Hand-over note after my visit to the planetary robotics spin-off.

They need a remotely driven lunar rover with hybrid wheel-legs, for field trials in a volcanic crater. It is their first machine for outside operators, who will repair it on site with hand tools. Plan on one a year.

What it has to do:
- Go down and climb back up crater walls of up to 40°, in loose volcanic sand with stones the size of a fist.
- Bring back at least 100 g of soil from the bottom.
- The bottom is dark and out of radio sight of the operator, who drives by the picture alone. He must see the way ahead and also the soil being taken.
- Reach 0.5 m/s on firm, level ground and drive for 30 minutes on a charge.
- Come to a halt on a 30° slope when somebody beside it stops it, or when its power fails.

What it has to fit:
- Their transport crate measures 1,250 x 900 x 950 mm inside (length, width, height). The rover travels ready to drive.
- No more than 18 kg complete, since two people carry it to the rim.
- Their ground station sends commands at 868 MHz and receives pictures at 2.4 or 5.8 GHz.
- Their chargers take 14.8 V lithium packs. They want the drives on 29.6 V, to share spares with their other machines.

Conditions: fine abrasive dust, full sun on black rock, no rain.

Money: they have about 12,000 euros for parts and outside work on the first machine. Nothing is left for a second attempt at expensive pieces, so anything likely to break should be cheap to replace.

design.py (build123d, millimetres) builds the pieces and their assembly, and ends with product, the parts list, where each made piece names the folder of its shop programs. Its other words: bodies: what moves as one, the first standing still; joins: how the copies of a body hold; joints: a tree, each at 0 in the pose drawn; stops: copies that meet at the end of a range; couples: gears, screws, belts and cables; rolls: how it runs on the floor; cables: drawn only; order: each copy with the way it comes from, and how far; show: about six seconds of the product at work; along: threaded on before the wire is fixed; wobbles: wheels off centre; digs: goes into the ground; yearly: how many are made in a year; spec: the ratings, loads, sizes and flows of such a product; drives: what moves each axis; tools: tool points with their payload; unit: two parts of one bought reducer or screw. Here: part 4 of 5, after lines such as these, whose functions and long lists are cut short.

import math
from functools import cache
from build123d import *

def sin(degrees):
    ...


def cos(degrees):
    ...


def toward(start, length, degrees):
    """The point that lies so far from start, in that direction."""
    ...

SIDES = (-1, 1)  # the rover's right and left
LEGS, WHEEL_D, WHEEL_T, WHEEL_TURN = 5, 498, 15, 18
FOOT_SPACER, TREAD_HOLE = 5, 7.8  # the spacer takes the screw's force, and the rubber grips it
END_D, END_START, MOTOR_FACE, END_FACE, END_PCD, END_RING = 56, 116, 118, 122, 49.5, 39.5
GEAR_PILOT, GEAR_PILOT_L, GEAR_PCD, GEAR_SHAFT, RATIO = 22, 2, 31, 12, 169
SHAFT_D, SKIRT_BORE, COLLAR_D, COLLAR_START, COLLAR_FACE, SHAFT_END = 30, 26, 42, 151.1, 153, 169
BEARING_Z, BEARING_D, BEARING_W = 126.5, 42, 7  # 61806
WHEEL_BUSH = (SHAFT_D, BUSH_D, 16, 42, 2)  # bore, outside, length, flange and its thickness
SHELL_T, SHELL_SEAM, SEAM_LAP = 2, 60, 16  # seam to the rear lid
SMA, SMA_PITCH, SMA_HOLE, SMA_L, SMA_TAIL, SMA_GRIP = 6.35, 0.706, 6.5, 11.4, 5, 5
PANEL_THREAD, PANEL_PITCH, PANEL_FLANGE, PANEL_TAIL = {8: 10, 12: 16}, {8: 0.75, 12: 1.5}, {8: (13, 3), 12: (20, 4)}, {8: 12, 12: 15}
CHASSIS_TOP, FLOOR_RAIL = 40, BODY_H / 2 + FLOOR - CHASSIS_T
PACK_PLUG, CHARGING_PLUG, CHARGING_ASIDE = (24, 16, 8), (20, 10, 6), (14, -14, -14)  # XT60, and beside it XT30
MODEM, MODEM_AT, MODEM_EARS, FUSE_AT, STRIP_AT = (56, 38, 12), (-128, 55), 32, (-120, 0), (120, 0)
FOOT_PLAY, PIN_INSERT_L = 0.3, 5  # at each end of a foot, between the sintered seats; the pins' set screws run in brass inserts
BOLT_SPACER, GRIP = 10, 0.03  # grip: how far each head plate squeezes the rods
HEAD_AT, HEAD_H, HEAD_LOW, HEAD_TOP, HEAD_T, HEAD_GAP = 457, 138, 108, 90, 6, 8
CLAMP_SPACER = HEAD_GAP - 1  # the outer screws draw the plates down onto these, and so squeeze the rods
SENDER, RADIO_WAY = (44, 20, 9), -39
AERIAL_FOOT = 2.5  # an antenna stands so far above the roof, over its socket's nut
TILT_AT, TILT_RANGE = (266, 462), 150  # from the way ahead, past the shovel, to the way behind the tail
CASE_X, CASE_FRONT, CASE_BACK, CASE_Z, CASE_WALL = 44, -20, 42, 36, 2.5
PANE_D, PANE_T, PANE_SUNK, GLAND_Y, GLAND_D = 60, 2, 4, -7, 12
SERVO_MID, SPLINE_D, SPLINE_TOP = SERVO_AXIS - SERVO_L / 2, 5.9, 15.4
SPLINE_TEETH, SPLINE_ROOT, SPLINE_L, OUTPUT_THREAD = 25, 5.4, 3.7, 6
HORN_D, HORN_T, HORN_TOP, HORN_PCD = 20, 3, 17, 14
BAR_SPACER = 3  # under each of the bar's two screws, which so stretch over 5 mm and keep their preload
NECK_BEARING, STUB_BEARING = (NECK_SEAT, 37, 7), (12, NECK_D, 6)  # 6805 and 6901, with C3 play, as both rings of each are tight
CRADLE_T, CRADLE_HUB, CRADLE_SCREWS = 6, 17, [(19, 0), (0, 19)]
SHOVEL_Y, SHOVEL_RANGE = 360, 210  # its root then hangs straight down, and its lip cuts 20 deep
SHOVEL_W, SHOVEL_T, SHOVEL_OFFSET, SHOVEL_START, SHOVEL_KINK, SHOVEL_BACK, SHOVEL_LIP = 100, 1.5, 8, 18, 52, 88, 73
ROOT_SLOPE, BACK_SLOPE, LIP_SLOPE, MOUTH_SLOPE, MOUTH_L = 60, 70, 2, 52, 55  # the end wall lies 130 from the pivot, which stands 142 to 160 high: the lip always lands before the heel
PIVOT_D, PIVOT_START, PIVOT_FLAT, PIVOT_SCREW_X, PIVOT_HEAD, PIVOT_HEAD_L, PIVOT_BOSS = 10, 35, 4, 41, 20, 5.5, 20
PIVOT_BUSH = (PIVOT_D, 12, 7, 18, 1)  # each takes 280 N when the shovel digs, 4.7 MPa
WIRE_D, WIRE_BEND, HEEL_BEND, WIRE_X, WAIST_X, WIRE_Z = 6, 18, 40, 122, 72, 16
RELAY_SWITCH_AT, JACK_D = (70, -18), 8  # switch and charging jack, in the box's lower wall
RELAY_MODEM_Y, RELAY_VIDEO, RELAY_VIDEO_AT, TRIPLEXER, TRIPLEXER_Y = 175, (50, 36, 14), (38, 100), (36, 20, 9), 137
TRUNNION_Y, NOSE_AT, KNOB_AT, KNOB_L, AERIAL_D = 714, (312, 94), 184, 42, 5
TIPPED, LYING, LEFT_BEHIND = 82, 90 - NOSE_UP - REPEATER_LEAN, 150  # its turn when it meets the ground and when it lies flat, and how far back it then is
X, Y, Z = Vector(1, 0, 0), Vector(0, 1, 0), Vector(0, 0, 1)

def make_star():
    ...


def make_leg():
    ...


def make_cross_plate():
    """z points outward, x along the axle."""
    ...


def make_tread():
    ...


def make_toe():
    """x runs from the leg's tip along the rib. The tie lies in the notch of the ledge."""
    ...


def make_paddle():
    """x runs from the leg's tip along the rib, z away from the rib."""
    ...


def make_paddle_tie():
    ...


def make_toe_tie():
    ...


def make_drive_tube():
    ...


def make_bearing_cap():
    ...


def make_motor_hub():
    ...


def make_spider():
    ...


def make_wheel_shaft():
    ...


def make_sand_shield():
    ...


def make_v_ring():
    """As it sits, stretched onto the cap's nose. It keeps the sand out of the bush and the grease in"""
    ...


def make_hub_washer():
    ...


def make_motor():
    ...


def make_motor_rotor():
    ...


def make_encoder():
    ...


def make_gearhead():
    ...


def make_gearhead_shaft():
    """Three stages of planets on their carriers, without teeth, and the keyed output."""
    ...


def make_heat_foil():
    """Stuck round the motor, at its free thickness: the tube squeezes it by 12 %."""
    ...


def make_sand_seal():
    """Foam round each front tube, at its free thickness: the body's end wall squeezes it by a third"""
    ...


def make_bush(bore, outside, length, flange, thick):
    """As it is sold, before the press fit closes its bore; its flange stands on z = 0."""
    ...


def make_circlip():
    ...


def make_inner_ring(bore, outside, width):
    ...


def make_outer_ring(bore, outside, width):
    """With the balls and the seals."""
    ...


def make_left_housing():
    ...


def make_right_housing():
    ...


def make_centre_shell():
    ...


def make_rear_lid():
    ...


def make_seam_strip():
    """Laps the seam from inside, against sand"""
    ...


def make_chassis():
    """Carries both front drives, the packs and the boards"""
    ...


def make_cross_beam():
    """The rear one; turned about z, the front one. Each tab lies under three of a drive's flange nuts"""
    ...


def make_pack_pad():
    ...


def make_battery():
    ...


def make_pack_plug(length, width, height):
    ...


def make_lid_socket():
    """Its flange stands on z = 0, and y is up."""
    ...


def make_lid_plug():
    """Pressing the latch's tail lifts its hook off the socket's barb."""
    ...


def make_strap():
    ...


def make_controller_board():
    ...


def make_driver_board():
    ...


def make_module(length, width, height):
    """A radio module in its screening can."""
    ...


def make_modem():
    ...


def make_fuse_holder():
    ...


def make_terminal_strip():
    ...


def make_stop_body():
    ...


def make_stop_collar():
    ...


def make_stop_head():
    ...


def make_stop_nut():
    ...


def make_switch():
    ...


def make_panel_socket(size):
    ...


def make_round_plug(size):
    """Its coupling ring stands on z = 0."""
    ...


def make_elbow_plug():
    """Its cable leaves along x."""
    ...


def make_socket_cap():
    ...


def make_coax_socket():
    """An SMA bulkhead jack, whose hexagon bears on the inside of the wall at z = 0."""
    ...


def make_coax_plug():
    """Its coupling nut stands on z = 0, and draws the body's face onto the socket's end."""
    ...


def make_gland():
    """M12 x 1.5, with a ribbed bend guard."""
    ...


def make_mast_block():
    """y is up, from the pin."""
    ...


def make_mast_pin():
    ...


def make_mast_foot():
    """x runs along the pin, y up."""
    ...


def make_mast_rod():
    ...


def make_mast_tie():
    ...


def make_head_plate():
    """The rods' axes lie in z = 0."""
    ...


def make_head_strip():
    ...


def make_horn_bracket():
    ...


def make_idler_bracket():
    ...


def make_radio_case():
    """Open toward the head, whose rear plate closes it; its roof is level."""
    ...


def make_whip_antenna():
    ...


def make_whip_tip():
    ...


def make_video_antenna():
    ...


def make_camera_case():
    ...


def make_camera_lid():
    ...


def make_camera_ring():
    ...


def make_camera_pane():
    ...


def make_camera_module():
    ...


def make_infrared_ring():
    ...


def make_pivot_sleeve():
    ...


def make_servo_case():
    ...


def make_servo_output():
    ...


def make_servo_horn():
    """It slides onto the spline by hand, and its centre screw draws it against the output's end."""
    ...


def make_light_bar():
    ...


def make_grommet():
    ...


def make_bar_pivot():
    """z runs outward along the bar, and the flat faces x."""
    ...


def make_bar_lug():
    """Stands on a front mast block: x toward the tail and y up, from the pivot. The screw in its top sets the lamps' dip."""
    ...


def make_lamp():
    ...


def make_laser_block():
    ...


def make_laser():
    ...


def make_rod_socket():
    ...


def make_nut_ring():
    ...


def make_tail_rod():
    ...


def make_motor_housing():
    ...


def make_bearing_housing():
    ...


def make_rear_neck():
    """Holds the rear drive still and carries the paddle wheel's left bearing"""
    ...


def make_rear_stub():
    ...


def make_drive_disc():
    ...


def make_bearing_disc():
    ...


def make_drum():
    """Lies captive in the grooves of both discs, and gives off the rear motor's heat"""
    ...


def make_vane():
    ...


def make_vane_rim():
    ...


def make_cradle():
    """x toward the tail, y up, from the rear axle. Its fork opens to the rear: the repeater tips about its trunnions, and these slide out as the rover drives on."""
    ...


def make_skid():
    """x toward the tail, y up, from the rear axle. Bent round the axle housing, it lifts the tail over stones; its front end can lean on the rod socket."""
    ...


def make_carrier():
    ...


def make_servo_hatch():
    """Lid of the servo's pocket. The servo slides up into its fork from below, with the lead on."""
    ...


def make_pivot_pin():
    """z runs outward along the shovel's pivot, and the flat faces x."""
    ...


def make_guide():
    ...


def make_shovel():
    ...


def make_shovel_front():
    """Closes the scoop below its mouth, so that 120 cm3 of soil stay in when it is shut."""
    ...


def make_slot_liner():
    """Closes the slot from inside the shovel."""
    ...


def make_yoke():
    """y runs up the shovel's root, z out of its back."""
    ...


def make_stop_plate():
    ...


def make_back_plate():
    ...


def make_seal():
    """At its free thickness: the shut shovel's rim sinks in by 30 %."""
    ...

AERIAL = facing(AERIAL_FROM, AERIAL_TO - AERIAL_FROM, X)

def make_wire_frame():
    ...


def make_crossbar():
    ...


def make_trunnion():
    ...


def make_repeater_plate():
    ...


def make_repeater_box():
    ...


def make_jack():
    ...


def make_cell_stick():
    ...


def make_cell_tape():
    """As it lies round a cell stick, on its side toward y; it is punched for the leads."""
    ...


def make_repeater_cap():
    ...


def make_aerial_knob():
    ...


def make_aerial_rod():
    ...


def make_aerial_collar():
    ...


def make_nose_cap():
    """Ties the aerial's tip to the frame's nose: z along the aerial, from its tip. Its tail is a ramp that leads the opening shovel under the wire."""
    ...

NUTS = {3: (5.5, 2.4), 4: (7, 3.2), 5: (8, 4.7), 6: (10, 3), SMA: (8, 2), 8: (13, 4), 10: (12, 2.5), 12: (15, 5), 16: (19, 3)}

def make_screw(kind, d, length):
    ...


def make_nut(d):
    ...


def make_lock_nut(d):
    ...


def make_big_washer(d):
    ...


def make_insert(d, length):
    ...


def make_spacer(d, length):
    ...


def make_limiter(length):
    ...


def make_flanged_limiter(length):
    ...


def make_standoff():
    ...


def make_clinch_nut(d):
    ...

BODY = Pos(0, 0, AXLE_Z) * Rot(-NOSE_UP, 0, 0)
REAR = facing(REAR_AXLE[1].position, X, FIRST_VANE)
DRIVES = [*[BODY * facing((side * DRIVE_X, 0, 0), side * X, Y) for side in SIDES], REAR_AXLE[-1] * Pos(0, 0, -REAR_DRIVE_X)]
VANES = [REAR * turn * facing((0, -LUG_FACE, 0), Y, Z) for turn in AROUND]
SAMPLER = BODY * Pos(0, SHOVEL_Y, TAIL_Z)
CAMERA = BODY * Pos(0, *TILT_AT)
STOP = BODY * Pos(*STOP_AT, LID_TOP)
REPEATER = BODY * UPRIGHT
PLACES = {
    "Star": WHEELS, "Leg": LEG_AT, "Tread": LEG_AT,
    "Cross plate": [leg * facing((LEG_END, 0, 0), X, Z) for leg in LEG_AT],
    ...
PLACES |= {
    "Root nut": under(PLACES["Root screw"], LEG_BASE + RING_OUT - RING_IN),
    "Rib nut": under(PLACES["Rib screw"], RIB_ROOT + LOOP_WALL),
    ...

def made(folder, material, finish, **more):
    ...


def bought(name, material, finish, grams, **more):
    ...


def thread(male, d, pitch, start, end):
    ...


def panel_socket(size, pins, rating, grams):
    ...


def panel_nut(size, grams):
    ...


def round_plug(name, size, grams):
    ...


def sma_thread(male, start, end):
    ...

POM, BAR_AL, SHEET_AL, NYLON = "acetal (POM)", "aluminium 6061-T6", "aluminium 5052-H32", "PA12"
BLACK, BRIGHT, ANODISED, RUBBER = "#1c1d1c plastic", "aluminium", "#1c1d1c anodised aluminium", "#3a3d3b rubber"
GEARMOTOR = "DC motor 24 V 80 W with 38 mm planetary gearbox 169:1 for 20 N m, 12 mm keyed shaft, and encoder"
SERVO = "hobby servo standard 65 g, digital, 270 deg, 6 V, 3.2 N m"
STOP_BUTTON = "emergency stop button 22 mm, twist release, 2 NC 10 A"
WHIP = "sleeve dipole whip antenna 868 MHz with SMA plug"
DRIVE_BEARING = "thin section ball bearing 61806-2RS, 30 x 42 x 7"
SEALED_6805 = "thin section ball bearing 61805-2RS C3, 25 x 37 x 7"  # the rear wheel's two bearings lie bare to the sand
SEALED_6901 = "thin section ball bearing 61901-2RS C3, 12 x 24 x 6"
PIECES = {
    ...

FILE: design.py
    # Drive modules
    "Drive tube": made("drive_tube", BAR_AL, BRIGHT),
    "Heat foil": bought("self-adhesive heat-conducting foil 0.6 mm", "silicone", "#c04848 rubber", 5),
    "Motor": bought(GEARMOTOR, "steel", "nickel", 250),
    "Motor rotor": bought(GEARMOTOR, "copper", "copper", 90),
    "Encoder": bought(GEARMOTOR, "pbt", BLACK, 6),
    "Gearhead": bought(GEARMOTOR, "steel", "steel", 155, threads=[thread(False, 3, 0.5, (*toward((0, 0), GEAR_PCD / 2, a), MOTOR_FACE), (*toward((0, 0), GEAR_PCD / 2, a), MOTOR_FACE - 8)) for a in range(45, 360, 90)]),
    "Gearhead shaft": bought(GEARMOTOR, "hardened steel", "ground steel", 145),
    "Motor hub": made("motor_hub", "alloy steel 42CrMo4", "steel"),  # from tempered bar, for its slim jaws
    "Spider": bought("jaw coupling spider size 12, 25 x 10, polyurethane 64 Shore D, 24 N m peak", "tpu", "yellow rubber", 3),
    "Wheel shaft": made("wheel_shaft", "stainless steel 303", "stainless steel"),
    "Circlip": bought("shaft circlip DIN 471 30 x 1.5", "spring steel", "blackened steel", 3.3, flexible=True),
    "Drive bearing outer": bought(DRIVE_BEARING, "bearing steel", "ground steel", 15),
    "Drive bearing inner": bought(DRIVE_BEARING, "bearing steel", "ground steel", 10),
    "Flanged bush": bought("polymer flanged plain bush 30 x 34 x 16", "pom", "#e8e2b8 plastic", 6),  # greased when it is fitted
    "Bearing cap": made("bearing_cap", BAR_AL, ANODISED),
    "V-ring": bought("V-ring seal V-40A, NBR", "rubber NBR", "black rubber", 4),
    "Sand shield": made("sand_shield", BAR_AL, ANODISED),
    "Sand seal": bought("self-adhesive foam tape 12 x 8", "foam", "black rubber", 2),
    # Body
    "Chassis": made("chassis", SHEET_AL, BRIGHT),
    "Cross beam": made("cross_beam", SHEET_AL, BRIGHT),
    "Left housing": made("left_housing", NYLON, "#101110 plastic"),
    "Right housing": made("right_housing", NYLON, "#101110 plastic"),
    "Housing sleeve": bought("flanged compression limiter sleeve M4 x 5, bore 4.5, outside 6, flange 10 x 1", "stainless steel", "stainless steel", 0.9),
    "Centre shell": made("centre_shell", "PC", "#8f92a0 plastic"),
    "Rear lid": made("rear_lid", "PC", "#8f92a0 plastic"),
    "Seam strip": made("seam_strip", "PC", "#8f92a0 plastic"),
    "Pack pad": made("pack_pad", "foam", "black rubber"),
    "Battery": bought("lithium polymer battery pack 4S 14.8 V 4 Ah with balancing protection board, thermistor and charging lead", "lithium cells", "#2850a0 plastic", 430),
    "Pack plug": bought("XT60 plug and socket, 30 A", "pa6", "yellow plastic", 7),
    "Charging plug": bought("XT30 plug and socket, 15 A", "pa6", "yellow plastic", 3),
    "Lid socket": bought("power connector socket, 16 ways at 4.2 mm, 9 A each, keyed, with screw flange", "pa66", "white plastic", 12),
    "Lid plug": bought("power connector plug, 16 ways at 4.2 mm, 9 A each, keyed, with thumb latch", "pa66", "white plastic", 8),
    "Strap": bought("hook-and-loop battery strap 16 x 400", "fabric", "black fabric", 6, flexible=True),
    "Controller board": made("controller_board", "FR4", "green"),
    "Driver board": made("driver_board", "FR4", "green"),
    "Modem": bought("radio modem 868 MHz 500 mW, 5 V 0.75 W", "tinned steel", "tin", 35),
    "Fuse holder": bought("blade fuse holder with 10 A fuse, rated for 58 volts", "pa6", BLACK, 12),
    "Terminal strip": bought("terminal strip, 2 poles of 4 ways, 24 A", "pa6", "grey plastic", 22),
    "Stop button": bought(STOP_BUTTON, "pa6", "grey plastic", 28, threads=[thread(True, 22, 1.5, (0, 0, -14), (0, 0, 0))]),
    "Stop collar": bought(STOP_BUTTON, "pa6", "yellow plastic", 3),
    "Stop head": bought(STOP_BUTTON, "pa6", "#e23b3b plastic", 12),
    "Stop nut": bought("panel nut M22 x 1.5", "pa6", "grey plastic", 3, threads=[thread(False, 22, 1.5, (0, 0, -SHELL_T - 6), (0, 0, -SHELL_T))]),
    "Switch": bought("toggle switch 28 V 5 A, M6 x 0.75 bush", "steel", "nickel", 5, threads=[thread(True, 6, 0.75, (0, 0, -2), (0, 0, 5))]),
    "Bar socket": panel_socket(8, 4, "30 V, 3 A", 6),
    "Small socket": panel_socket(8, 3, "60 V, 3 A", 6),
    "Small socket nut": panel_nut(8, 1),
    "Bar plug": round_plug("circular cable plug M8 A, 4 pins, angled, IP67, 30 V, 3 A", 8, 6),
    "Small plug": round_plug("circular cable plug M8 A, 3 pins, straight, IP67, 60 V, 3 A", 8, 6),
    "Camera socket": panel_socket(12, 8, "30 V, 2 A", 21),
    "Charge socket": panel_socket(12, 4, "250 V, 4 A", 21),
    "Large socket nut": panel_nut(12, 3),
    "Camera plug": round_plug("circular cable plug M12 A, 8 pins, straight, IP67, 30 V, 2 A", 12, 23),
    "Charge cap": round_plug("screw cap for an M12 socket, IP67", 12, 2),
    "Coax socket": bought("SMA bulkhead jack for RG178, with O-ring", "brass", "brass", 3, threads=sma_thread(True, 0, SMA_L)),
    "Coax nut": bought("panel nut 1/4-36", "brass", "brass", 0.4, threads=sma_thread(False, 0, NUTS[SMA][1])),
    "Coax plug": bought("SMA plug for RG178, sealed", "brass", "brass", 3, threads=sma_thread(False, 0, SMA_GRIP)),
    # Mast, head and camera
    "Mast block": made("mast_block", POM, BLACK),
    "Mast pin": made("mast_pin", BAR_AL, BRIGHT),
    "Mast foot": made("mast_foot", POM, BLACK),
    "Mast rod": bought("carbon fibre tube 12 x 10, 570 long, cross-drilled", "carbon fibre", "#3d3d3a plastic", 30),
    "Bolt spacer": bought("aluminium round spacer M5 x 10, plain, outside 10", "aluminium", BRIGHT, 1.5),
    "Head spacer": bought("nylon round spacer M4 x 8, plain, outside 8", "pa66", BLACK, 0.3),
    "Clamp spacer": bought("nylon round spacer M4 x 7, plain, outside 8", "pa66", BLACK, 0.3),
    "Mast tie": bought("cable tie 4.8 x 200, nylon, 220 N", "pa66", BLACK, 0.6, flexible=True),
    "Head plate": made("head_plate", POM, BLACK),
    "Head strip": made("head_strip", POM, BLACK),
    "Horn bracket": made("horn_bracket", NYLON, BLACK),
    "Idler bracket": made("idler_bracket", NYLON, BLACK),
    "Radio case": made("radio_case", NYLON, BLACK),
    "Video sender": bought("video sender 2.4 GHz 40 mW, 12 V 0.6 W", "tinned steel", "tin", 14),
    "Whip antenna": bought(WHIP, "tpe", BLACK, 12, threads=sma_thread(False, AERIAL_FOOT, SMA_L - CASE_WALL)),
    "Whip tip": bought(WHIP, "tpe", "#7a1f28 plastic", 0.4),
    "Video antenna": bought("helical antenna 2.4 GHz in a radome, with SMA plug", "abs", "#555856 plastic", 10, threads=sma_thread(False, AERIAL_FOOT, SMA_L - CASE_WALL)),
    "Camera case": made("camera_case", NYLON, "#2c302e plastic"),
    "Camera lid": made("camera_lid", NYLON, "#2c302e plastic"),
    "Camera ring": made("camera_ring", BAR_AL, "#8fa3a6 anodised aluminium"),
    "Camera pane": bought("glass disc 60 x 2", "glass", "clear", 14),
    "Camera module": bought("colour CCD board camera 12 V 1.1 W, 78 deg, with an input that turns the picture over", "FR4", BLACK, 32),
    "Infrared ring": bought("ring of 28 infrared LEDs 5 mm, 12 V 0.5 W", "epoxy", "#c8c8c4 plastic", 8),
    "Camera gland": bought("cable gland M12 x 1.5 with bend guard, nylon, IP68", "pa6", BLACK, 5, threads=[thread(True, 12, 1.5, (0, 0, -8), (0, 0, 0))]),
    "Gland nut": bought("gland locknut M12 x 1.5", "pa6", BLACK, 1, threads=[thread(False, 12, 1.5, (0, 0, 0), (0, 0, 5))]),
    "Servo": bought(SERVO, "pa6, glass-filled", BLACK, 63),
    "Servo output": bought(SERVO, "steel", "steel", 2, threads=[thread(False, 3, 0.5, (0, 0, SPLINE_TOP), (0, 0, SPLINE_TOP - OUTPUT_THREAD))]),
    "Servo horn": bought("round servo horn 20 mm, 25 teeth", "aluminium", BRIGHT, 3.4, threads=[thread(False, 3, 0.5, (side * HORN_PCD / 2, 0, HORN_TOP), (side * HORN_PCD / 2, 0, HORN_TOP - HORN_T)) for side in SIDES]),
    "Horn centre screw": bought("servo horn screw M3 x 6, socket cap, with thread lock patch", "stainless steel", "stainless steel", 0.6, threads=[thread(True, 3, 0.5, (0, 0, -6), (0, 0, 0))]),
    "Pivot sleeve": made("pivot_sleeve", "brass C360", "brass"),
    # Light bar
    "Light bar": made("light_bar", "aluminium 6063-T6", BRIGHT),
    "Bar pivot": made("bar_pivot", BAR_AL, BRIGHT),
    "Bar lug": made("bar_lug", POM, BLACK),
    "Bar spacer": bought("aluminium round spacer M3 x 3, plain, outside 6", "aluminium", BRIGHT, 0.2),
    "Lamp": bought("white LED module 12 V 0.1 W with 22 mm lens", "acrylic", "#596069 plastic", 4),
    "Grommet": bought("rubber grommet for a 6 mm hole, 6 x 4, 2 mm panel", "rubber", "black rubber", 0.2),
    "Laser block": made("laser_block", POM, BLACK),
    "Laser": bought("red line laser module 9 x 24, 5 V 0.3 W", "brass", "brass", 7),
    # Tail and rear wheel
    "Rod socket": made("rod_socket", BAR_AL, BRIGHT),
    "Nut ring": made("nut_ring", BAR_AL, BRIGHT),
    "Tail rod": bought("carbon fibre tube 15 x 13, 502 long", "carbon fibre", "#3d3d3a plastic", 34),
    "Motor housing": made("motor_housing", BAR_AL, ANODISED),  # metal, since its threads take the rear motor's torque
    "Bearing housing": made("bearing_housing", BAR_AL, ANODISED),
    "Rear neck": made("rear_neck", BAR_AL, BRIGHT),
    "Rear stub": made("rear_stub", BAR_AL, BRIGHT),
    "Neck bearing outer": bought(SEALED_6805, "bearing steel", "ground steel", 13),
    "Neck bearing inner": bought(SEALED_6805, "bearing steel", "ground steel", 9),
    "Stub bearing outer": bought(SEALED_6901, "bearing steel", "ground steel", 7),
    "Stub bearing inner": bought(SEALED_6901, "bearing steel", "ground steel", 4),
    "Drive disc": made("drive_disc", POM, BLACK),
    "Bearing disc": made("bearing_disc", BAR_AL, ANODISED),  # metal, so that its bearing's turning ring stays tight beside the warm motor
    "Drum": made("drum", "aluminium 6063-T6", BRIGHT),
    "Vane": made("vane", BAR_AL, BRIGHT),
    "Vane washer": bought("large or penny washer ISO7093 M4, 12 x 1, zinc steel", "steel", "zinc steel", 0.8),
    "Vane rim": made("vane_rim", "rubber NR", "#343835 rubber"),  # belting with a fabric ply, which bends on a hard floor
    "Rim washer": bought("large or penny washer ISO7093 M3, 9 x 0.8, zinc steel", "steel", "zinc steel", 0.3),
    "Skid": made("skid", SHEET_AL, BRIGHT),
    "Cradle": made("cradle", POM, BLACK),
    "Cradle sleeve": bought("compression limiter sleeve M4 x 6, bore 4.5, outside 6", "stainless steel", "stainless steel", 0.6),
    # Sampler
    "Carrier": made("carrier", NYLON, BLACK),
    "Guide": made("guide", BAR_AL, BRIGHT),
    "Servo hatch": made("servo_hatch", NYLON, "light grey plastic"),
    "Shovel": made("shovel", SHEET_AL, BRIGHT),
    "Shovel front": made("shovel_front", NYLON, "light grey plastic"),
    "Slot liner": made("slot_liner", NYLON, "light grey plastic"),
    "Yoke": made("yoke", SHEET_AL, BRIGHT),
    "Pivot pin": made("pivot_pin", "stainless steel 303", "stainless steel"),
    "Pivot bush": bought("flanged plain bush 10 x 12 x 7, flange 18, plastic", "filled pa6 with solid lubricant", "dark grey plastic", 0.56),
    "Yoke spacer": bought("aluminium round spacer M4 x 4, plain, outside 8", "aluminium", BRIGHT, 0.4),
    "Stop plate": made("stop_plate", SHEET_AL, BRIGHT),
    "Back plate": made("back_plate", SHEET_AL, BRIGHT),
    "Seal": made("seal", "foam", "black rubber"),  # open-cell polyurethane, 3 kPa at 30 %: it keeps sand in, and takes 0.23 N m to squeeze
    # Repeater
    "Wire frame": made("wire_frame", SHEET_AL, BRIGHT),
    "Crossbar": made("crossbar", SHEET_AL, BRIGHT),
    "Trunnion": made("trunnion", SHEET_AL, BRIGHT),  # from the frame's alloy, which TIG welding hardly weakens
    "Repeater plate": made("repeater_plate", SHEET_AL, BRIGHT),
    "Repeater box": made("repeater_box", NYLON, BLACK),
    "Repeater cap": made("repeater_cap", NYLON, BLACK),
    "Cell stick": bought("lithium-ion battery stick 7.4 V 3.4 Ah, two 18650 cells, with balancing protection board for two sticks in series and 3 A resettable fuse, in a padded sleeve 36 x 146", "lithium cells", "#101110 plastic", 120),
    "Cell tape": bought("double-sided acrylic foam tape 19 x 1, 126 long", "foam", "black rubber", 1.8),
    "Relay modem": bought("radio modem 868 MHz 500 mW with step-down regulator, 10 to 17 V, 0.75 W", "tinned steel", "tin", 35),
    "Relay video module": bought("video link module 2.4 / 5.8 GHz with step-down regulator, 10 to 17 V, 0.8 W", "tinned steel", "tin", 25),
    "Triplexer": bought("triplexer 868 MHz / 2.4 GHz / 5.8 GHz", "tinned steel", "tin", 12),
    "Aerial knob": made("aerial_knob", NYLON, "#e8405a plastic"),
    "Aerial rod": bought("three-band glass fibre tube antenna 5 x 490, 868 MHz / 2.4 GHz / 5.8 GHz", "glass fibre", "#b4b4b0 plastic", 12),
    "Aerial collar": made("aerial_collar", NYLON, "#c8c020 plastic"),
    "Nose cap": made("nose_cap", NYLON, "#c8c020 plastic"),
}
# Against the shaking of the legged wheels, every screw that has no nylon-insert nut and runs in metal goes in with medium threadlocker.
# The floor and shell screws take a dry locking patch instead: they bear on polycarbonate, which the liquid would crack.
FASTENERS = {
    "CLINCH M3": ["Terminal nut"],
    "CLINCH M4": ["Chassis nut"],
    "INSERT M3x5": ["Pin insert"],
    "INSERT M3x6": ["Shell insert"],
    "INSERT M4x8": ["Block insert", "Radio insert", "Pivot insert", "Back plate insert"],
    "ISO10511 M3": ["Rib nut", "Flange nut", "Lid socket nut", "Rim nut"],
    "ISO10511 M4": ["Root nut", "Foot nut", "Head nut", "Shovel nut", "Vane nut"],
    "ISO7040 M5": ["Foot bolt nut"],
    "ISO10642 M3x10": ["Gearhead screw"],
    "ISO10642 M4x10": ["Skid screw"],
    "ISO4026 M3x5": ["Guide screw"],
    "ISO4026 M3x6": ["Pin screw"],
    "ISO4026 M4x6": ["Hub set screw"],
    "ISO4035 M6x0.75": ["Switch nut"],
    "ISO4035 M8x1": ["Jack nut"],
    "ISO4762 M3x10": ["Rear flange screw", "Socket screw"],
    "ISO4762 M3x16": ["Flange screw"],
    "ISO4762 M3x20": ["Cap screw", "Socket bolt"],
    "ISO4762 M3x5": ["Dog screw"],
    "ISO4762 M3x8": ["Laser screw"],
    "ISO4762 M4x30": ["Low head screw", "Top head screw"],
    "ISO4762 M5x16": ["Neck screw"],
    "ISO4762 M5x40": ["Foot bolt"],
    "ISO7380 M3x12": ["Rim screw", "Lid socket screw", "Bar screw"],
    "ISO7380 M3x16": ["Rib screw"],
    "ISO7380 M3x8": ["Board screw", "Terminal screw", "Shell screw", "Horn screw", "Dip screw"],
    "ISO7380 M4x10": ["Housing screw", "Back plate screw"],
    "ISO7380 M4x12": ["Floor screw", "Shovel screw"],
    "ISO7380 M4x14": ["Root screw", "Yoke screw"],
    "ISO7380 M4x16": ["Pivot screw", "Cradle screw"],
    "ISO7380 M4x20": ["Foot screw"],
    "ISO7380 M4x25": ["Vane screw"],
    "ISO7380 M4x30": ["Block screw"],
    "ISO7380 M4x35": ["Lug screw"],
    "ISO7380 M4x8": ["Rod screw"],
    "ISO7380 M6x16": ["Hub screw"],
    "ISO7380 M6x30": ["Stub screw"],
    "JACK 5.5x2.1": ["Charging jack"],
    "STANDOFF M3x10": ["Standoff"],
    "TAPPING 2.9x9.5": ["Lid screw", "Servo screw", "Laser block screw", "Hatch screw", "Ear screw", "Box screw"],
}
PIECES |= {piece: {"bought": size, "finish": "brass" if size.startswith("INSERT") else "stainless steel"} for size, pieces in FASTENERS.items() for piece in pieces}
PIECES["Hub screw"]["finish"] = PIECES["Laser screw"]["finish"] = "blackened steel"

if __name__ == "__main__":
    assembly = Compound(children=[
        *[place * make_star() for place in PLACES["Star"]],  # Star
        *[place * make_leg() for place in PLACES["Leg"]],  # Leg
        *[place * make_cross_plate() for place in PLACES["Cross plate"]],  # Cross plate
        *[place * make_tread() for place in PLACES["Tread"]],  # Tread
        *[place * make_toe() for place in PLACES["Toe"]],  # Toe
        *[place * make_paddle() for place in PLACES["Paddle"]],  # Paddle
        *[place * make_paddle_tie() for place in PLACES["Paddle tie"]],  # Paddle tie
        *[place * make_toe_tie() for place in PLACES["Toe tie"]],  # Toe tie
        *[place * make_spacer(4, FOOT_SPACER) for place in PLACES["Foot spacer"]],  # Foot spacer
        *[place * make_big_washer(4) for place in PLACES["Foot washer"]],  # Foot washer
        *[place * make_hub_washer() for place in PLACES["Hub washer"]],  # Hub washer
        *[place * make_drive_tube() for place in PLACES["Drive tube"]],  # Drive tube
        *[place * make_heat_foil() for place in PLACES["Heat foil"]],  # Heat foil
        *[place * make_motor() for place in PLACES["Motor"]],  # Motor
        *[place * make_motor_rotor() for place in PLACES["Motor rotor"]],  # Motor rotor
        *[place * make_encoder() for place in PLACES["Encoder"]],  # Encoder
        *[place * make_gearhead() for place in PLACES["Gearhead"]],  # Gearhead
        *[place * make_gearhead_shaft() for place in PLACES["Gearhead shaft"]],  # Gearhead shaft
        *[place * make_motor_hub() for place in PLACES["Motor hub"]],  # Motor hub
        *[place * make_spider() for place in PLACES["Spider"]],  # Spider
        *[place * make_wheel_shaft() for place in PLACES["Wheel shaft"]],  # Wheel shaft
        *[place * make_circlip() for place in PLACES["Circlip"]],  # Circlip
        *[place * make_outer_ring(SHAFT_D, BEARING_D, BEARING_W) for place in PLACES["Drive bearing outer"]],  # Drive bearing outer
        *[place * make_inner_ring(SHAFT_D, BEARING_D, BEARING_W) for place in PLACES["Drive bearing inner"]],  # Drive bearing inner
        *[place * make_bush(*WHEEL_BUSH) for place in PLACES["Flanged bush"]],  # Flanged bush
        *[place * make_bearing_cap() for place in PLACES["Bearing cap"]],  # Bearing cap
        *[place * make_v_ring() for place in PLACES["V-ring"]],  # V-ring
        *[place * make_sand_shield() for place in PLACES["Sand shield"]],  # Sand shield
        *[place * make_sand_seal() for place in PLACES["Sand seal"]],  # Sand seal
        *[place * make_chassis() for place in PLACES["Chassis"]],  # Chassis
        *[place * make_cross_beam() for place in PLACES["Cross beam"]],  # Cross beam
        *[place * make_left_housing() for place in PLACES["Left housing"]],  # Left housing
        *[place * make_right_housing() for place in PLACES["Right housing"]],  # Right housing
        *[place * make_centre_shell() for place in PLACES["Centre shell"]],  # Centre shell
        *[place * make_rear_lid() for place in PLACES["Rear lid"]],  # Rear lid
        *[place * make_seam_strip() for place in PLACES["Seam strip"]],  # Seam strip
        *[place * make_pack_pad() for place in PLACES["Pack pad"]],  # Pack pad
        *[place * make_battery() for place in PLACES["Battery"]],  # Battery
        *[place * make_pack_plug(*PACK_PLUG) for place in PLACES["Pack plug"]],  # Pack plug
        *[place * make_pack_plug(*CHARGING_PLUG) for place in PLACES["Charging plug"]],  # Charging plug
        *[place * make_lid_socket() for place in PLACES["Lid socket"]],  # Lid socket
        *[place * make_lid_plug() for place in PLACES["Lid plug"]],  # Lid plug
        *[place * make_strap() for place in PLACES["Strap"]],  # Strap
        *[place * make_controller_board() for place in PLACES["Controller board"]],  # Controller board
        *[place * make_driver_board() for place in PLACES["Driver board"]],  # Driver board
        *[place * make_modem() for place in PLACES["Modem"]],  # Modem
        *[place * make_fuse_holder() for place in PLACES["Fuse holder"]],  # Fuse holder
        *[place * make_terminal_strip() for place in PLACES["Terminal strip"]],  # Terminal strip
        *[place * make_stop_body() for place in PLACES["Stop button"]],  # Stop button
        *[place * make_stop_collar() for place in PLACES["Stop collar"]],  # Stop collar
        *[place * make_stop_head() for place in PLACES["Stop head"]],  # Stop head
        *[place * make_stop_nut() for place in PLACES["Stop nut"]],  # Stop nut

        *[place * make_switch() for place in PLACES["Switch"]],  # Switch
        *[place * make_panel_socket(8) for place in PLACES["Bar socket"]],  # Bar socket
        *[place * make_panel_socket(8) for place in PLACES["Small socket"]],  # Small socket
        *[place * make_nut(PANEL_THREAD[8]) for place in PLACES["Small socket nut"]],  # Small socket nut
        *[place * make_elbow_plug() for place in PLACES["Bar plug"]],  # Bar plug
        *[place * make_round_plug(8) for place in PLACES["Small plug"]],  # Small plug
        *[place * make_panel_socket(12) for place in PLACES["Camera socket"]],  # Camera socket
        *[place * make_panel_socket(12) for place in PLACES["Charge socket"]],  # Charge socket
        *[place * make_nut(PANEL_THREAD[12]) for place in PLACES["Large socket nut"]],  # Large socket nut
        *[place * make_round_plug(12) for place in PLACES["Camera plug"]],  # Camera plug
        *[place * make_socket_cap() for place in PLACES["Charge cap"]],  # Charge cap
        *[place * make_coax_socket() for place in PLACES["Coax socket"]],  # Coax socket
        *[place * make_nut(SMA) for place in PLACES["Coax nut"]],  # Coax nut
        *[place * make_coax_plug() for place in PLACES["Coax plug"]],  # Coax plug
        *[place * make_mast_block() for place in PLACES["Mast block"]],  # Mast block
        *[place * make_mast_pin() for place in PLACES["Mast pin"]],  # Mast pin
        *[place * make_mast_foot() for place in PLACES["Mast foot"]],  # Mast foot
        *[place * make_mast_rod() for place in PLACES["Mast rod"]],  # Mast rod
        *[place * make_spacer(5, BOLT_SPACER) for place in PLACES["Bolt spacer"]],  # Bolt spacer
        *[place * make_spacer(4, HEAD_GAP) for place in PLACES["Head spacer"]],  # Head spacer
        *[place * make_spacer(4, CLAMP_SPACER) for place in PLACES["Clamp spacer"]],  # Clamp spacer
        *[place * make_mast_tie() for place in PLACES["Mast tie"]],  # Mast tie
        *[place * make_head_plate() for place in PLACES["Head plate"]],  # Head plate
        *[place * make_head_strip() for place in PLACES["Head strip"]],  # Head strip
        *[place * make_horn_bracket() for place in PLACES["Horn bracket"]],  # Horn bracket
        *[place * make_idler_bracket() for place in PLACES["Idler bracket"]],  # Idler bracket
        *[place * make_radio_case() for place in PLACES["Radio case"]],  # Radio case
        *[place * make_module(*SENDER) for place in PLACES["Video sender"]],  # Video sender
        *[place * make_whip_antenna() for place in PLACES["Whip antenna"]],  # Whip antenna
        *[place * make_whip_tip() for place in PLACES["Whip tip"]],  # Whip tip
        *[place * make_video_antenna() for place in PLACES["Video antenna"]],  # Video antenna
        *[place * make_camera_case() for place in PLACES["Camera case"]],  # Camera case
        *[place * make_camera_lid() for place in PLACES["Camera lid"]],  # Camera lid
        *[place * make_camera_ring() for place in PLACES["Camera ring"]],  # Camera ring
        *[place * make_camera_pane() for place in PLACES["Camera pane"]],  # Camera pane
        *[place * make_camera_module() for place in PLACES["Camera module"]],  # Camera module
        *[place * make_infrared_ring() for place in PLACES["Infrared ring"]],  # Infrared ring
        *[place * make_gland() for place in PLACES["Camera gland"]],  # Camera gland
        *[place * make_nut(GLAND_D) for place in PLACES["Gland nut"]],  # Gland nut
        *[place * make_servo_case() for place in PLACES["Servo"]],  # Servo
        *[place * make_servo_output() for place in PLACES["Servo output"]],  # Servo output
        *[place * make_servo_horn() for place in PLACES["Servo horn"]],  # Servo horn
        *[place * make_screw("ISO4762", 3, 6) for place in PLACES["Horn centre screw"]],  # Horn centre screw
        *[place * make_pivot_sleeve() for place in PLACES["Pivot sleeve"]],  # Pivot sleeve
        *[place * make_light_bar() for place in PLACES["Light bar"]],  # Light bar
        *[place * make_bar_pivot() for place in PLACES["Bar pivot"]],  # Bar pivot
        *[place * make_bar_lug() for place in PLACES["Bar lug"]],  # Bar lug
        *[place * make_lamp() for place in PLACES["Lamp"]],  # Lamp
        *[place * make_grommet() for place in PLACES["Grommet"]],  # Grommet
        *[place * make_laser_block() for place in PLACES["Laser block"]],  # Laser block
        *[place * make_laser() for place in PLACES["Laser"]],  # Laser
        *[place * make_rod_socket() for place in PLACES["Rod socket"]],  # Rod socket
        *[place * make_nut_ring() for place in PLACES["Nut ring"]],  # Nut ring
        *[place * make_tail_rod() for place in PLACES["Tail rod"]],  # Tail rod
        *[place * make_motor_housing() for place in PLACES["Motor housing"]],  # Motor housing
        *[place * make_bearing_housing() for place in PLACES["Bearing housing"]],  # Bearing housing
        *[place * make_rear_neck() for place in PLACES["Rear neck"]],  # Rear neck
        *[place * make_rear_stub() for place in PLACES["Rear stub"]],  # Rear stub
        *[place * make_outer_ring(*NECK_BEARING) for place in PLACES["Neck bearing outer"]],  # Neck bearing outer
        *[place * make_inner_ring(*NECK_BEARING) for place in PLACES["Neck bearing inner"]],  # Neck bearing inner
        *[place * make_outer_ring(*STUB_BEARING) for place in PLACES["Stub bearing outer"]],  # Stub bearing outer
        *[place * make_inner_ring(*STUB_BEARING) for place in PLACES["Stub bearing inner"]],  # Stub bearing inner
        *[place * make_drive_disc() for place in PLACES["Drive disc"]],  # Drive disc
        *[place * make_bearing_disc() for place in PLACES["Bearing disc"]],  # Bearing disc
        *[place * make_drum() for place in PLACES["Drum"]],  # Drum
        *[place * make_vane() for place in PLACES["Vane"]],  # Vane
        *[place * make_big_washer(4) for place in PLACES["Vane washer"]],  # Vane washer
        *[place * make_vane_rim() for place in PLACES["Vane rim"]],  # Vane rim
        *[place * make_big_washer(3) for place in PLACES["Rim washer"]],  # Rim washer
        *[place * make_skid() for place in PLACES["Skid"]],  # Skid
        *[place * make_cradle() for place in PLACES["Cradle"]],  # Cradle
        *[place * make_carrier() for place in PLACES["Carrier"]],  # Carrier
        *[place * make_guide() for place in PLACES["Guide"]],  # Guide
        *[place * make_servo_hatch() for place in PLACES["Servo hatch"]],  # Servo hatch
        *[place * make_shovel() for place in PLACES["Shovel"]],  # Shovel
        *[place * make_shovel_front() for place in PLACES["Shovel front"]],  # Shovel front
        *[place * make_slot_liner() for place in PLACES["Slot liner"]],  # Slot liner
        *[place * make_yoke() for place in PLACES["Yoke"]],  # Yoke
        *[place * make_pivot_pin() for place in PLACES["Pivot pin"]],  # Pivot pin
        *[place * make_bush(*PIVOT_BUSH) for place in PLACES["Pivot bush"]],  # Pivot bush
        *[place * make_spacer(4, SHOVEL_OFFSET - PIVOT_FLAT) for place in PLACES["Yoke spacer"]],  # Yoke spacer
        *[place * make_stop_plate() for place in PLACES["Stop plate"]],  # Stop plate
        *[place * make_back_plate() for place in PLACES["Back plate"]],  # Back plate
        *[place * make_seal() for place in PLACES["Seal"]],  # Seal
        *[place * make_wire_frame() for place in PLACES["Wire frame"]],  # Wire frame
        *[place * make_crossbar() for place in PLACES["Crossbar"]],  # Crossbar
        *[place * make_trunnion() for place in PLACES["Trunnion"]],  # Trunnion
        *[place * make_repeater_plate() for place in PLACES["Repeater plate"]],  # Repeater plate
        *[place * make_repeater_box() for place in PLACES["Repeater box"]],  # Repeater box
        *[place * make_repeater_cap() for place in PLACES["Repeater cap"]],  # Repeater cap
        *[place * make_cell_stick() for place in PLACES["Cell stick"]],  # Cell stick
        *[place * make_cell_tape() for place in PLACES["Cell tape"]],  # Cell tape
        *[place * make_module(*MODEM) for place in PLACES["Relay modem"]],  # Relay modem
        *[place * make_module(*RELAY_VIDEO) for place in PLACES["Relay video module"]],  # Relay video module
        *[place * make_module(*TRIPLEXER) for place in PLACES["Triplexer"]],  # Triplexer
        *[place * make_jack() for place in PLACES["Charging jack"]],  # Charging jack
        *[place * make_aerial_knob() for place in PLACES["Aerial knob"]],  # Aerial knob
        *[place * make_aerial_rod() for place in PLACES["Aerial rod"]],  # Aerial rod
        *[place * make_aerial_collar() for place in PLACES["Aerial collar"]],  # Aerial collar
        *[place * make_nose_cap() for place in PLACES["Nose cap"]],  # Nose cap
        *[place * make_screw("ISO7380", 4, 14) for place in PLACES["Root screw"]],  # Root screw
        *[place * make_lock_nut(4) for place in PLACES["Root nut"]],  # Root nut
        *[place * make_screw("ISO7380", 3, 16) for place in PLACES["Rib screw"]],  # Rib screw
        *[place * make_lock_nut(3) for place in PLACES["Rib nut"]],  # Rib nut
        *[place * make_screw("ISO7380", 4, 20) for place in PLACES["Foot screw"]],  # Foot screw
        *[place * make_lock_nut(4) for place in PLACES["Foot nut"]],  # Foot nut
        *[place * make_screw("ISO7380", 6, 16) for place in PLACES["Hub screw"]],  # Hub screw
        *[place * make_screw("ISO10642", 3, 10) for place in PLACES["Gearhead screw"]],  # Gearhead screw
        *[place * make_screw("ISO4026", 4, 6) for place in PLACES["Hub set screw"]],  # Hub set screw
        *[place * make_screw("ISO4762", 3, 20) for place in PLACES["Cap screw"]],  # Cap screw
        *[place * make_screw("ISO4762", 3, 16) for place in PLACES["Flange screw"]],  # Flange screw
        *[place * make_lock_nut(3) for place in PLACES["Flange nut"]],  # Flange nut
        *[place * make_screw("ISO4762", 3, 10) for place in PLACES["Rear flange screw"]],  # Rear flange screw
        *[place * make_clinch_nut(4) for place in PLACES["Chassis nut"]],  # Chassis nut
        *[place * make_clinch_nut(3) for place in PLACES["Terminal nut"]],  # Terminal nut
        *[place * make_screw("ISO7380", 3, 8) for place in PLACES["Terminal screw"]],  # Terminal screw
        *[place * make_screw("ISO7380", 3, 12) for place in PLACES["Lid socket screw"]],  # Lid socket screw
        *[place * make_lock_nut(3) for place in PLACES["Lid socket nut"]],  # Lid socket nut
        *[place * make_standoff() for place in PLACES["Standoff"]],  # Standoff
        *[place * make_screw("ISO7380", 3, 8) for place in PLACES["Board screw"]],  # Board screw
        *[place * make_flanged_limiter(FLOOR_RAIL) for place in PLACES["Housing sleeve"]],  # Housing sleeve
        *[place * make_screw("ISO7380", 4, 10) for place in PLACES["Housing screw"]],  # Housing screw
        *[place * make_screw("ISO7380", 4, 12) for place in PLACES["Floor screw"]],  # Floor screw
        *[place * make_screw("ISO7380", 3, 8) for place in PLACES["Shell screw"]],  # Shell screw
        *[place * make_insert(3, 6) for place in PLACES["Shell insert"]],  # Shell insert
        *[place * make_nut(6) for place in PLACES["Switch nut"]],  # Switch nut
        *[place * make_nut(JACK_D) for place in PLACES["Jack nut"]],  # Jack nut
        *[place * make_insert(4, 8) for place in PLACES["Block insert"]],  # Block insert
        *[place * make_screw("ISO7380", 4, 30) for place in PLACES["Block screw"]],  # Block screw
        *[place * make_insert(3, PIN_INSERT_L) for place in PLACES["Pin insert"]],  # Pin insert
        *[place * make_screw("ISO4026", 3, 6) for place in PLACES["Pin screw"]],  # Pin screw
        *[place * make_screw("ISO7380", 4, 8) for place in PLACES["Rod screw"]],  # Rod screw
        *[place * make_screw("ISO4762", 5, 40) for place in PLACES["Foot bolt"]],  # Foot bolt
        *[place * make_lock_nut(5) for place in PLACES["Foot bolt nut"]],  # Foot bolt nut
        *[place * make_screw("ISO4762", 4, 30) for place in PLACES["Low head screw"]],  # Low head screw
        *[place * make_screw("ISO4762", 4, 30) for place in PLACES["Top head screw"]],  # Top head screw
        *[place * make_lock_nut(4) for place in PLACES["Head nut"]],  # Head nut
        *[place * make_insert(4, 8) for place in PLACES["Radio insert"]],  # Radio insert
        *[place * make_screw("TAPPING", 2.9, 9.5) for place in PLACES["Lid screw"]],  # Lid screw
        *[place * make_screw("TAPPING", 2.9, 9.5) for place in PLACES["Servo screw"]],  # Servo screw
        *[place * make_screw("ISO7380", 4, 14) for place in PLACES["Yoke screw"]],  # Yoke screw
        *[place * make_screw("ISO4762", 3, 5) for place in PLACES["Dog screw"]],  # Dog screw
        *[place * make_screw("ISO7380", 3, 8) for place in PLACES["Horn screw"]],  # Horn screw
        *[place * make_screw("ISO7380", 4, 16) for place in PLACES["Pivot screw"]],  # Pivot screw
        *[place * make_insert(4, 8) for place in PLACES["Pivot insert"]],  # Pivot insert
        *[place * make_spacer(3, BAR_SPACER) for place in PLACES["Bar spacer"]],  # Bar spacer
        *[place * make_screw("ISO7380", 3, 12) for place in PLACES["Bar screw"]],  # Bar screw
        *[place * make_screw("ISO7380", 4, 35) for place in PLACES["Lug screw"]],  # Lug screw
        *[place * make_screw("ISO7380", 3, 8) for place in PLACES["Dip screw"]],  # Dip screw
        *[place * make_screw("TAPPING", 2.9, 9.5) for place in PLACES["Laser block screw"]],  # Laser block screw
        *[place * make_screw("ISO4762", 3, 8) for place in PLACES["Laser screw"]],  # Laser screw
        *[place * make_screw("ISO4762", 3, 10) for place in PLACES["Socket screw"]],  # Socket screw
        *[place * make_screw("ISO4762", 3, 20) for place in PLACES["Socket bolt"]],  # Socket bolt
        *[place * make_screw("ISO4762", 5, 16) for place in PLACES["Neck screw"]],  # Neck screw
        *[place * make_screw("ISO7380", 6, 30) for place in PLACES["Stub screw"]],  # Stub screw
        *[place * make_screw("ISO7380", 4, 25) for place in PLACES["Vane screw"]],  # Vane screw
        *[place * make_lock_nut(4) for place in PLACES["Vane nut"]],  # Vane nut
        *[place * make_screw("ISO7380", 3, 12) for place in PLACES["Rim screw"]],  # Rim screw
        *[place * make_lock_nut(3) for place in PLACES["Rim nut"]],  # Rim nut
        *[place * make_limiter(CRADLE_T) for place in PLACES["Cradle sleeve"]],  # Cradle sleeve
        *[place * make_screw("ISO10642", 4, 10) for place in PLACES["Skid screw"]],  # Skid screw
        *[place * make_screw("ISO7380", 4, 16) for place in PLACES["Cradle screw"]],  # Cradle screw
        *[place * make_screw("ISO4026", 3, 5) for place in PLACES["Guide screw"]],  # Guide screw
        *[place * make_screw("TAPPING", 2.9, 9.5) for place in PLACES["Hatch screw"]],  # Hatch screw
        *[place * make_screw("ISO7380", 4, 12) for place in PLACES["Shovel screw"]],  # Shovel screw
        *[place * make_lock_nut(4) for place in PLACES["Shovel nut"]],  # Shovel nut
        *[place * make_screw("TAPPING", 2.9, 9.5) for place in PLACES["Ear screw"]],  # Ear screw
        *[place * make_screw("ISO7380", 4, 10) for place in PLACES["Back plate screw"]],  # Back plate screw
        *[place * make_insert(4, 8) for place in PLACES["Back plate insert"]],  # Back plate insert
        *[place * make_screw("TAPPING", 2.9, 9.5) for place in PLACES["Box screw"]],  # Box screw
    ])


# ---------------------------------------------------------------- What moves as one, and what holds it together
def copies(*pieces, share=(0, 1)):
    """The names of these pieces' copies; share (k, n) takes the k-th of n equal lots."""
    k, lots = share
    return [f"{piece}-{j + 1}" for piece in pieces for j in range(k * len(PLACES[piece]) // lots, (k + 1) * len(PLACES[piece]) // lots)]


def joined(how, piece, hosts):
    """The copies of a piece, dealt out evenly to these hosts."""
    own = copies(piece)
    return [[copy, hosts[j * len(hosts) // len(own)], how] for j, copy in enumerate(own)]


def xyz(vector):
    return [round(v, 4) for v in vector]


def spot(place, *point):
    return xyz((place * Pos(*point)).position)


def way(place, vector):
    return xyz((place * Pos(vector)).position - place.position)


WHEEL_NAMES = ["right wheel", "left wheel", "rear wheel"]
ROTOR_NAMES = ["right rotor", "left rotor", "rear rotor"]
STAR_WHEEL = ["Star", "Leg", "Tread", "Cross plate", "Paddle", "Toe", "Paddle tie", "Toe tie", "Root screw", "Root nut", "Rib screw", "Rib nut", "Foot spacer", "Foot washer", "Foot screw", "Foot nut",
              "Hub washer", "Hub screw"]
OUTPUT = ["Gearhead shaft", "Motor hub", "Hub set screw", "Spider", "Wheel shaft", "Circlip", "Sand shield", "Drive bearing inner"]
BODIES = {
    "frame": ["Chassis-1"],
    **{WHEEL_NAMES[k]: copies(*STAR_WHEEL, share=(k, 2)) + copies(*OUTPUT, share=(k, 3)) for k in range(2)},
    "rear wheel": copies(*OUTPUT, share=(2, 3)) + copies("Drive disc", "Bearing disc", "Drum", "Vane", "Vane rim", "Vane screw", "Vane washer", "Vane nut", "Rim screw", "Rim washer", "Rim nut",
                                                        "Rear stub", "Stub screw", "Neck bearing outer", "Stub bearing inner"),
    **{name: [rotor] for name, rotor in zip(ROTOR_NAMES, copies("Motor rotor"))},
    "shovel": copies("Shovel", "Shovel front", "Slot liner", "Yoke", "Stop plate", "Shovel screw", "Shovel nut", "Ear screw", "Pivot pin", "Yoke spacer", "Yoke screw", "Dog screw")
    + copies("Servo output", "Servo horn", "Horn centre screw", share=(0, 2)),
    "camera": copies("Camera case", "Camera lid", "Camera ring", "Camera module", "Infrared ring", "Camera pane", "Lid screw", "Camera gland", "Gland nut", "Pivot sleeve", "Pivot screw", "Pivot insert")
    + copies("Servo", "Servo screw", share=(1, 2)),
    "repeater": copies("Wire frame", "Crossbar", "Trunnion", "Repeater plate", "Repeater box", "Repeater cap", "Box screw", "Cell stick", "Cell tape", "Relay modem", "Relay video module",
                       "Triplexer", "Charging jack", "Jack nut", "Aerial knob", "Aerial rod", "Aerial collar", "Nose cap") + ["Switch-2", "Switch nut-2"],
}
HOUSINGS = ["Right housing-1", "Left housing-1"]
JOINS = [join for how, table in {
    "press": {"Chassis nut": ["Chassis-1"], "Terminal nut": ["Chassis-1"], "Standoff": ["Chassis-1"], "Block insert": HOUSINGS, "Shell insert": HOUSINGS,
              "Radio insert": ["Radio case-1"], "Pivot insert": ["Camera lid-1"], "Pivot bush": ["Carrier-1"], "Back plate insert": ["Carrier-1"],
              "Flanged bush": copies("Bearing cap"), "V-ring": copies("Bearing cap"), "Drive bearing inner": copies("Wheel shaft"), "Pin insert": copies("Mast block"),
              "Neck bearing outer": ["Bearing disc-1"], "Neck bearing inner": ["Rear neck-1"], "Stub bearing outer": ["Bearing housing-1"], "Stub bearing inner": ["Rear stub-1"]},
    "glue": {"Rod socket": 2 * copies("Tail rod"), "Guide": ["Carrier-1"], "Sand seal": ["Drive tube-1", "Drive tube-2"], "Seal": ["Back plate-1"], "Slot liner": ["Shovel-1"], "Lamp": ["Light bar-1"],
             "Camera module": ["Camera case-1"], "Camera ring": ["Camera case-1"], "Camera pane": ["Camera ring-1"], "Pack pad": ["Chassis-1"], "Heat foil": copies("Motor"),
             "Tread": copies("Cross plate"), "Seam strip": ["Centre shell-1"], "Shovel front": ["Shovel-1"], "Video sender": ["Radio case-1"],
             "Relay modem": ["Repeater box-1"], "Relay video module": ["Repeater box-1"], "Triplexer": ["Repeater box-1"], "Cell tape": ["Repeater box-1"], "Cell stick": copies("Cell tape"), "Aerial knob": ["Repeater plate-1"],
             "Aerial rod": ["Aerial knob-1"], "Aerial collar": ["Aerial rod-1"], "Nose cap": ["Aerial rod-1"], "Repeater cap": ["Wire frame-1"],
             "Nut ring": HOUSINGS, "Pack plug": copies("Battery"), "Charging plug": copies("Battery")},
    "snap": {"Lid plug": ["Lid socket-1"]},
    "tie": {"Paddle tie": copies("Leg"), "Toe tie": copies("Leg"), "Mast tie": copies("Mast rod"), "Strap": ["Chassis-1"]},
    "solder": {"Infrared ring": ["Camera module-1"]},
    "weld": {"Crossbar": ["Wire frame-1"], "Trunnion": ["Wire frame-1"], "Repeater plate": ["Wire frame-1"]},
}.items() for piece, hosts in table.items() for join in joined(how, piece, hosts)]
JOINS += joined("tie", "Paddle tie", copies("Paddle")) + joined("tie", "Toe tie", copies("Toe")) + [[strap, pack, "tie"] for strap in copies("Strap") for pack in copies("Battery")]
JOINS += joined("glue", "Nose cap", ["Wire frame-1"])
JOINS += joined("glue", "Guide", copies("Tail rod"))  # epoxy takes the digging force; the set screws keep the catch's setting while it cures


def hinge(name, place, axis=X, **more):
    return {"name": name, "type": "hinge", "on": "frame", "moves": name, "at": xyz(place.position), "axis": xyz(axis), **more}


TRUNNIONS = spot(BODY, 0, TRUNNION_Y, WIRE_Z)
JOINTS = [*[hinge(name, drive * Pos(0, 0, BEARING_Z)) for name, drive in zip(WHEEL_NAMES, DRIVES)],
          *[hinge(name, drive) for name, drive in zip(ROTOR_NAMES, DRIVES)],
          hinge("shovel", SAMPLER, range=[0, SHOVEL_RANGE], after={"repeater.turn": TIPPED}),  # the repeater tips out of its way as it opens
          hinge("camera", CAMERA, range=[0, TILT_RANGE]),
          # The repeater rests with its crossbar under the shut shovel's catch. Let go, it tips back by its weight until it meets the ground.
          # As the rover drives on, the ground draws its trunnions out of the forks, and it drops flat with its aerial upright.
          # It is loaded with the shovel 10 deg open, and held down by hand while the shovel shuts.
          {"name": "repeater", "type": "turn-slide", "on": "frame", "moves": "repeater", "at": TRUNNIONS, "axis": way(BODY, Y), "about": xyz(-X),
           "range": {"turn": [0, TIPPED], "slide": [0, LEFT_BEHIND]}, "after": {"shovel": 90, "repeater.turn": LYING}, "comes_out": True, "holds_by": ["Crossbar-1", "Shovel-1"]}]


# ---------------------------------------------------------------- Order of assembly
def put(piece, *moves, share=(0, 1), only=None):
    """Steps for a piece's copies. The moves lead out of its place, along the piece's own axes."""
    steps = {}
    for copy in [f"{piece}-{n}" for n in only] if only else copies(piece, share=share):
        place = PLACES[piece][int(copy.rsplit("-", 1)[1]) - 1]
        steps.setdefault(tuple(tuple(way(place, move)) for move in moves), []).append(copy)
    return [{"put": names, **route(*[Vector(move) for move in path])} for path, names in steps.items()]


def route(*moves):
    if len(moves) == 1:
        return {"from": xyz(moves[0].normalized()), "travel": round(moves[0].length)}
    return {"path": [xyz(move) for move in moves]} if moves else {}


def unit(names, place=BODY, *moves):
    return [{"put": names, **route(*[Vector(way(place, move)) for move in moves])}]


def group(name, steps, place, *moves):
    return [{"group": name, "steps": steps}, *unit([f"@{name}"], place, *moves)]


def tied(piece, share=(0, 1)):
    return [{"put": copies(piece, share=share), "in_place": "tied"}]


def straight_in(*pieces, travel=40, share=(0, 1)):
    return [step for piece in pieces for step in put(piece, travel * Z, share=share)]


def drive_module(k):
    lot, at = (k, 3), DRIVES[k]
    cap = [*put("Bearing cap", share=lot), *straight_in("Flanged bush", "V-ring", "Wheel shaft", share=lot),
           *unit(copies("Drive bearing outer", "Drive bearing inner", share=lot), at, -20 * Z), *put("Circlip", -15 * Z, share=lot)]
    return [*unit(copies("Motor", "Motor rotor", "Encoder", "Gearhead", "Gearhead shaft", share=lot)), *put("Heat foil", -80 * Z, share=lot), *put("Drive tube", 140 * Z, share=lot),
            *straight_in("Gearhead screw", "Motor hub", "Hub set screw", "Spider", share=lot), *group(f"cap {k + 1}", cap, at, 30 * Z),
            *straight_in("Cap screw", share=lot)]


def housing(k):
    lot, inboard = (k, 2), SIDES[k] * -50 * X
    right = [*unit(["Small socket nut-1", "Small socket nut-2", "Coax socket-1"], BODY, -20 * Z, inboard), *unit(["Bar socket-1", "Small socket-1", "Coax nut-1"], BODY, 30 * Z)]
    left = [*unit(["Large socket nut-1"], BODY, -20 * Z, inboard), *straight_in("Camera socket")]
    steps = [*unit([HOUSINGS[k]]), *straight_in("Block insert", "Shell insert", share=lot), *put("Nut ring", -20 * Z, inboard, share=lot), *(right, left)[k]]
    return group(f"housing {k + 1}", steps, BODY, SIDES[k] * 260 * X)


def mast_leg(k):
    lot = (k, 2)
    steps = [*put("Mast foot", share=lot), *put("Mast rod", 90 * Z, share=lot), *straight_in("Bolt spacer", "Foot bolt", "Foot bolt nut", "Rod screw", share=lot)]
    return group(f"mast leg {k + 1}", steps, BODY, 60 * Z)


def star_wheel(k):
    lot = (k, 2)
    steps = [*put("Star", share=lot), *straight_in("Leg", share=lot), *put("Root nut", 20 * X, share=lot), *put("Root screw", 16 * Z, 20 * X, share=lot),
             *put("Rib nut", 20 * X, share=lot), *put("Rib screw", 18 * Z, 20 * X, share=lot), *straight_in("Cross plate", share=lot), *put("Tread", 30 * X, share=lot),
             *straight_in("Foot spacer", "Foot washer", "Foot screw", share=lot), *put("Foot nut", 10 * Z, 20 * X, share=lot), *put("Paddle", 50 * Z, share=lot), *tied("Paddle tie", lot),
             *put("Toe", 50 * Y, share=lot), *tied("Toe tie", lot)]
    return [*straight_in("Sand shield", share=(k, 3)), *group(WHEEL_NAMES[k], steps, DRIVES[k], 70 * Z), *straight_in("Hub washer", "Hub screw", share=lot)]


def vane(k):
    lot = (k, LEGS)
    return [*group(f"vane {k + 1}", [*put("Vane", share=lot), *straight_in("Vane rim", "Rim screw", "Rim washer", "Rim nut", share=lot)], VANES[k], 100 * Y),
            *straight_in("Vane screw", travel=30, share=lot), *straight_in("Vane washer", "Vane nut", travel=10, share=lot)]


def servo(k):
    return copies("Servo", "Servo output", share=(k, 2))


FIRST, SECOND = (0, 2), (1, 2)
LID_STEPS = [*put("Rear lid"), *unit(copies("Stop button", "Stop collar", "Stop head"), STOP, 50 * Z), *put("Stop nut", -45 * Z, -80 * Y), *put("Switch", -80 * Z, only=[1]),
             *straight_in("Switch nut", share=FIRST), *straight_in("Small socket", share=SECOND), *straight_in("Charge socket", "Charge cap"),
             *put("Small socket nut", 80 * Z, only=[3]), *put("Large socket nut", 80 * Z, only=[2])]
BAR_STEPS = [*put("Light bar"), *straight_in("Grommet", "Laser block", "Laser block screw", "Laser", "Laser screw"), *put("Bar pivot", -30 * X), *straight_in("Bar spacer", "Bar screw", "Lamp"),
             *[step for k, side in enumerate(SIDES) for step in put("Bar lug", side * 30 * Z, share=(k, 2))]]
CAMERA_STEPS = [*put("Camera case"), *put("Camera gland", 30 * Z), *put("Gland nut", 8 * Z, -60 * X), *unit(servo(1), CAMERA, -90 * X),
                *put("Servo screw", 90 * Z, share=SECOND), *straight_in("Servo horn", "Horn centre screw", share=SECOND),
                *group("camera lid", [*put("Camera lid"), *straight_in("Pivot insert")], CAMERA, -20 * X), *straight_in("Lid screw"),
                *straight_in("Camera module", "Infrared ring", "Camera ring", "Camera pane"),
                *put("Horn bracket", 30 * X), *straight_in("Horn screw"), *put("Idler bracket", -30 * X), *straight_in("Pivot sleeve", "Pivot screw")]
RADIO_STEPS = [*put("Radio case"), *straight_in("Radio insert"), *put("Coax socket", -SMA_L * Z, 16 * X, -60 * Y, only=[2]), *put("Coax socket", -SMA_L * Z, -60 * Y, only=[3]),
               *put("Coax nut", 20 * Z, only=[2, 3]), *put("Video sender", 1 * Z, -60 * Y),
               *unit(copies("Whip antenna", "Whip tip"), PLACES["Whip antenna"][0], 20 * Z), *straight_in("Video antenna")]
HATCH_STEPS = [*put("Servo hatch"), *unit(servo(0), SAMPLER, -40 * Z), *straight_in("Servo screw", "Servo horn", "Horn centre screw", share=FIRST), *straight_in("Dog screw")]
SAMPLER_STEPS = [*put("Carrier"), *put("Pivot bush", 12 * Z, -60 * X), *straight_in("Back plate insert"), *put("Guide", 110 * Z),
                 *group("back plate", [*put("Back plate"), *straight_in("Seal")], SAMPLER, 80 * Y), *straight_in("Back plate screw")]
DOWN_THE_SEAL = Vector(0, -cos(MOUTH_SLOPE), -sin(MOUTH_SLOPE))
SHOVEL_STEPS = [*put("Shovel"), *put("Slot liner", Vector(0, *toward((0, 0), 100, MOUTH_SLOPE - 110))),
                *put("Shovel front", Vector(0, *toward((0, 0), 100, BACK_SLOPE - 90))), *put("Yoke", -90 * Y), *straight_in("Stop plate", "Shovel screw", "Shovel nut")]
DISC_STEPS = [*put("Bearing disc"), *unit(copies("Neck bearing outer", "Neck bearing inner"), REAR, 20 * Z)]
STUB_STEPS = [*put("Bearing housing"), *unit(copies("Stub bearing outer", "Stub bearing inner"), BODY, 20 * X), *put("Rear stub", -20 * Z)]
# Both rear bearings are pressed on the bench. The stub's pilot in the wheel shaft then centres the right housing, and the rod sockets are bonded last, with the axle in a jig.
REAR_STEPS = [*put("Rear neck"), *group("bearing disc", DISC_STEPS, REAR, 50 * Z), *group("drive 3", drive_module(2), DRIVES[2], 30 * Z), *straight_in("Rear flange screw"),
              *straight_in("Sand shield", share=(2, 3)), *put("Drum", -200 * Z), *put("Drive disc", -30 * Z),
              *group("stub housing", STUB_STEPS, BODY, -30 * X), *straight_in("Stub screw", travel=70),
              *[step for k in range(LEGS) for step in vane(k)], *straight_in("Motor housing", "Neck screw"),
              *unit(["Cradle-1"], BODY, -20 * X), *unit(["Cradle-2"], BODY, 20 * X), *straight_in("Cradle sleeve", "Cradle screw"),
              *straight_in("Rod socket", share=SECOND, travel=120), *straight_in("Socket screw", travel=120),
              *put("Skid", -60 * Y), *straight_in("Skid screw")]
BOX_STEPS = [*put("Repeater box"), *put("Switch", -18 * Z, 40 * Y, only=[2]), *straight_in("Switch nut", share=SECOND), *straight_in("Charging jack"), *put("Jack nut", 12 * Z, -40 * Y),
             *straight_in("Relay modem", "Relay video module", "Triplexer"), *put("Cell tape", -20 * Y),
             *[step for k, side in enumerate(SIDES) for step in put("Cell stick", side * 40 * Y, share=(k, 2))]]
AERIAL_STEPS = [*put("Aerial rod"), *put("Aerial knob", -50 * Z), *put("Aerial collar", 150 * Z), *put("Nose cap", 60 * Z)]
REPEATER_STEPS = [*put("Wire frame"), *unit(["Crossbar-1"], BODY, 30 * Z), *straight_in("Trunnion"), *put("Repeater plate", -30 * Z), *put("Repeater cap", 30 * Y),
                  *group("repeater box", BOX_STEPS, REPEATER, -50 * Z), *straight_in("Box screw"), *group("aerial", AERIAL_STEPS, BODY * AERIAL, 20 * Y, 40 * Z)]
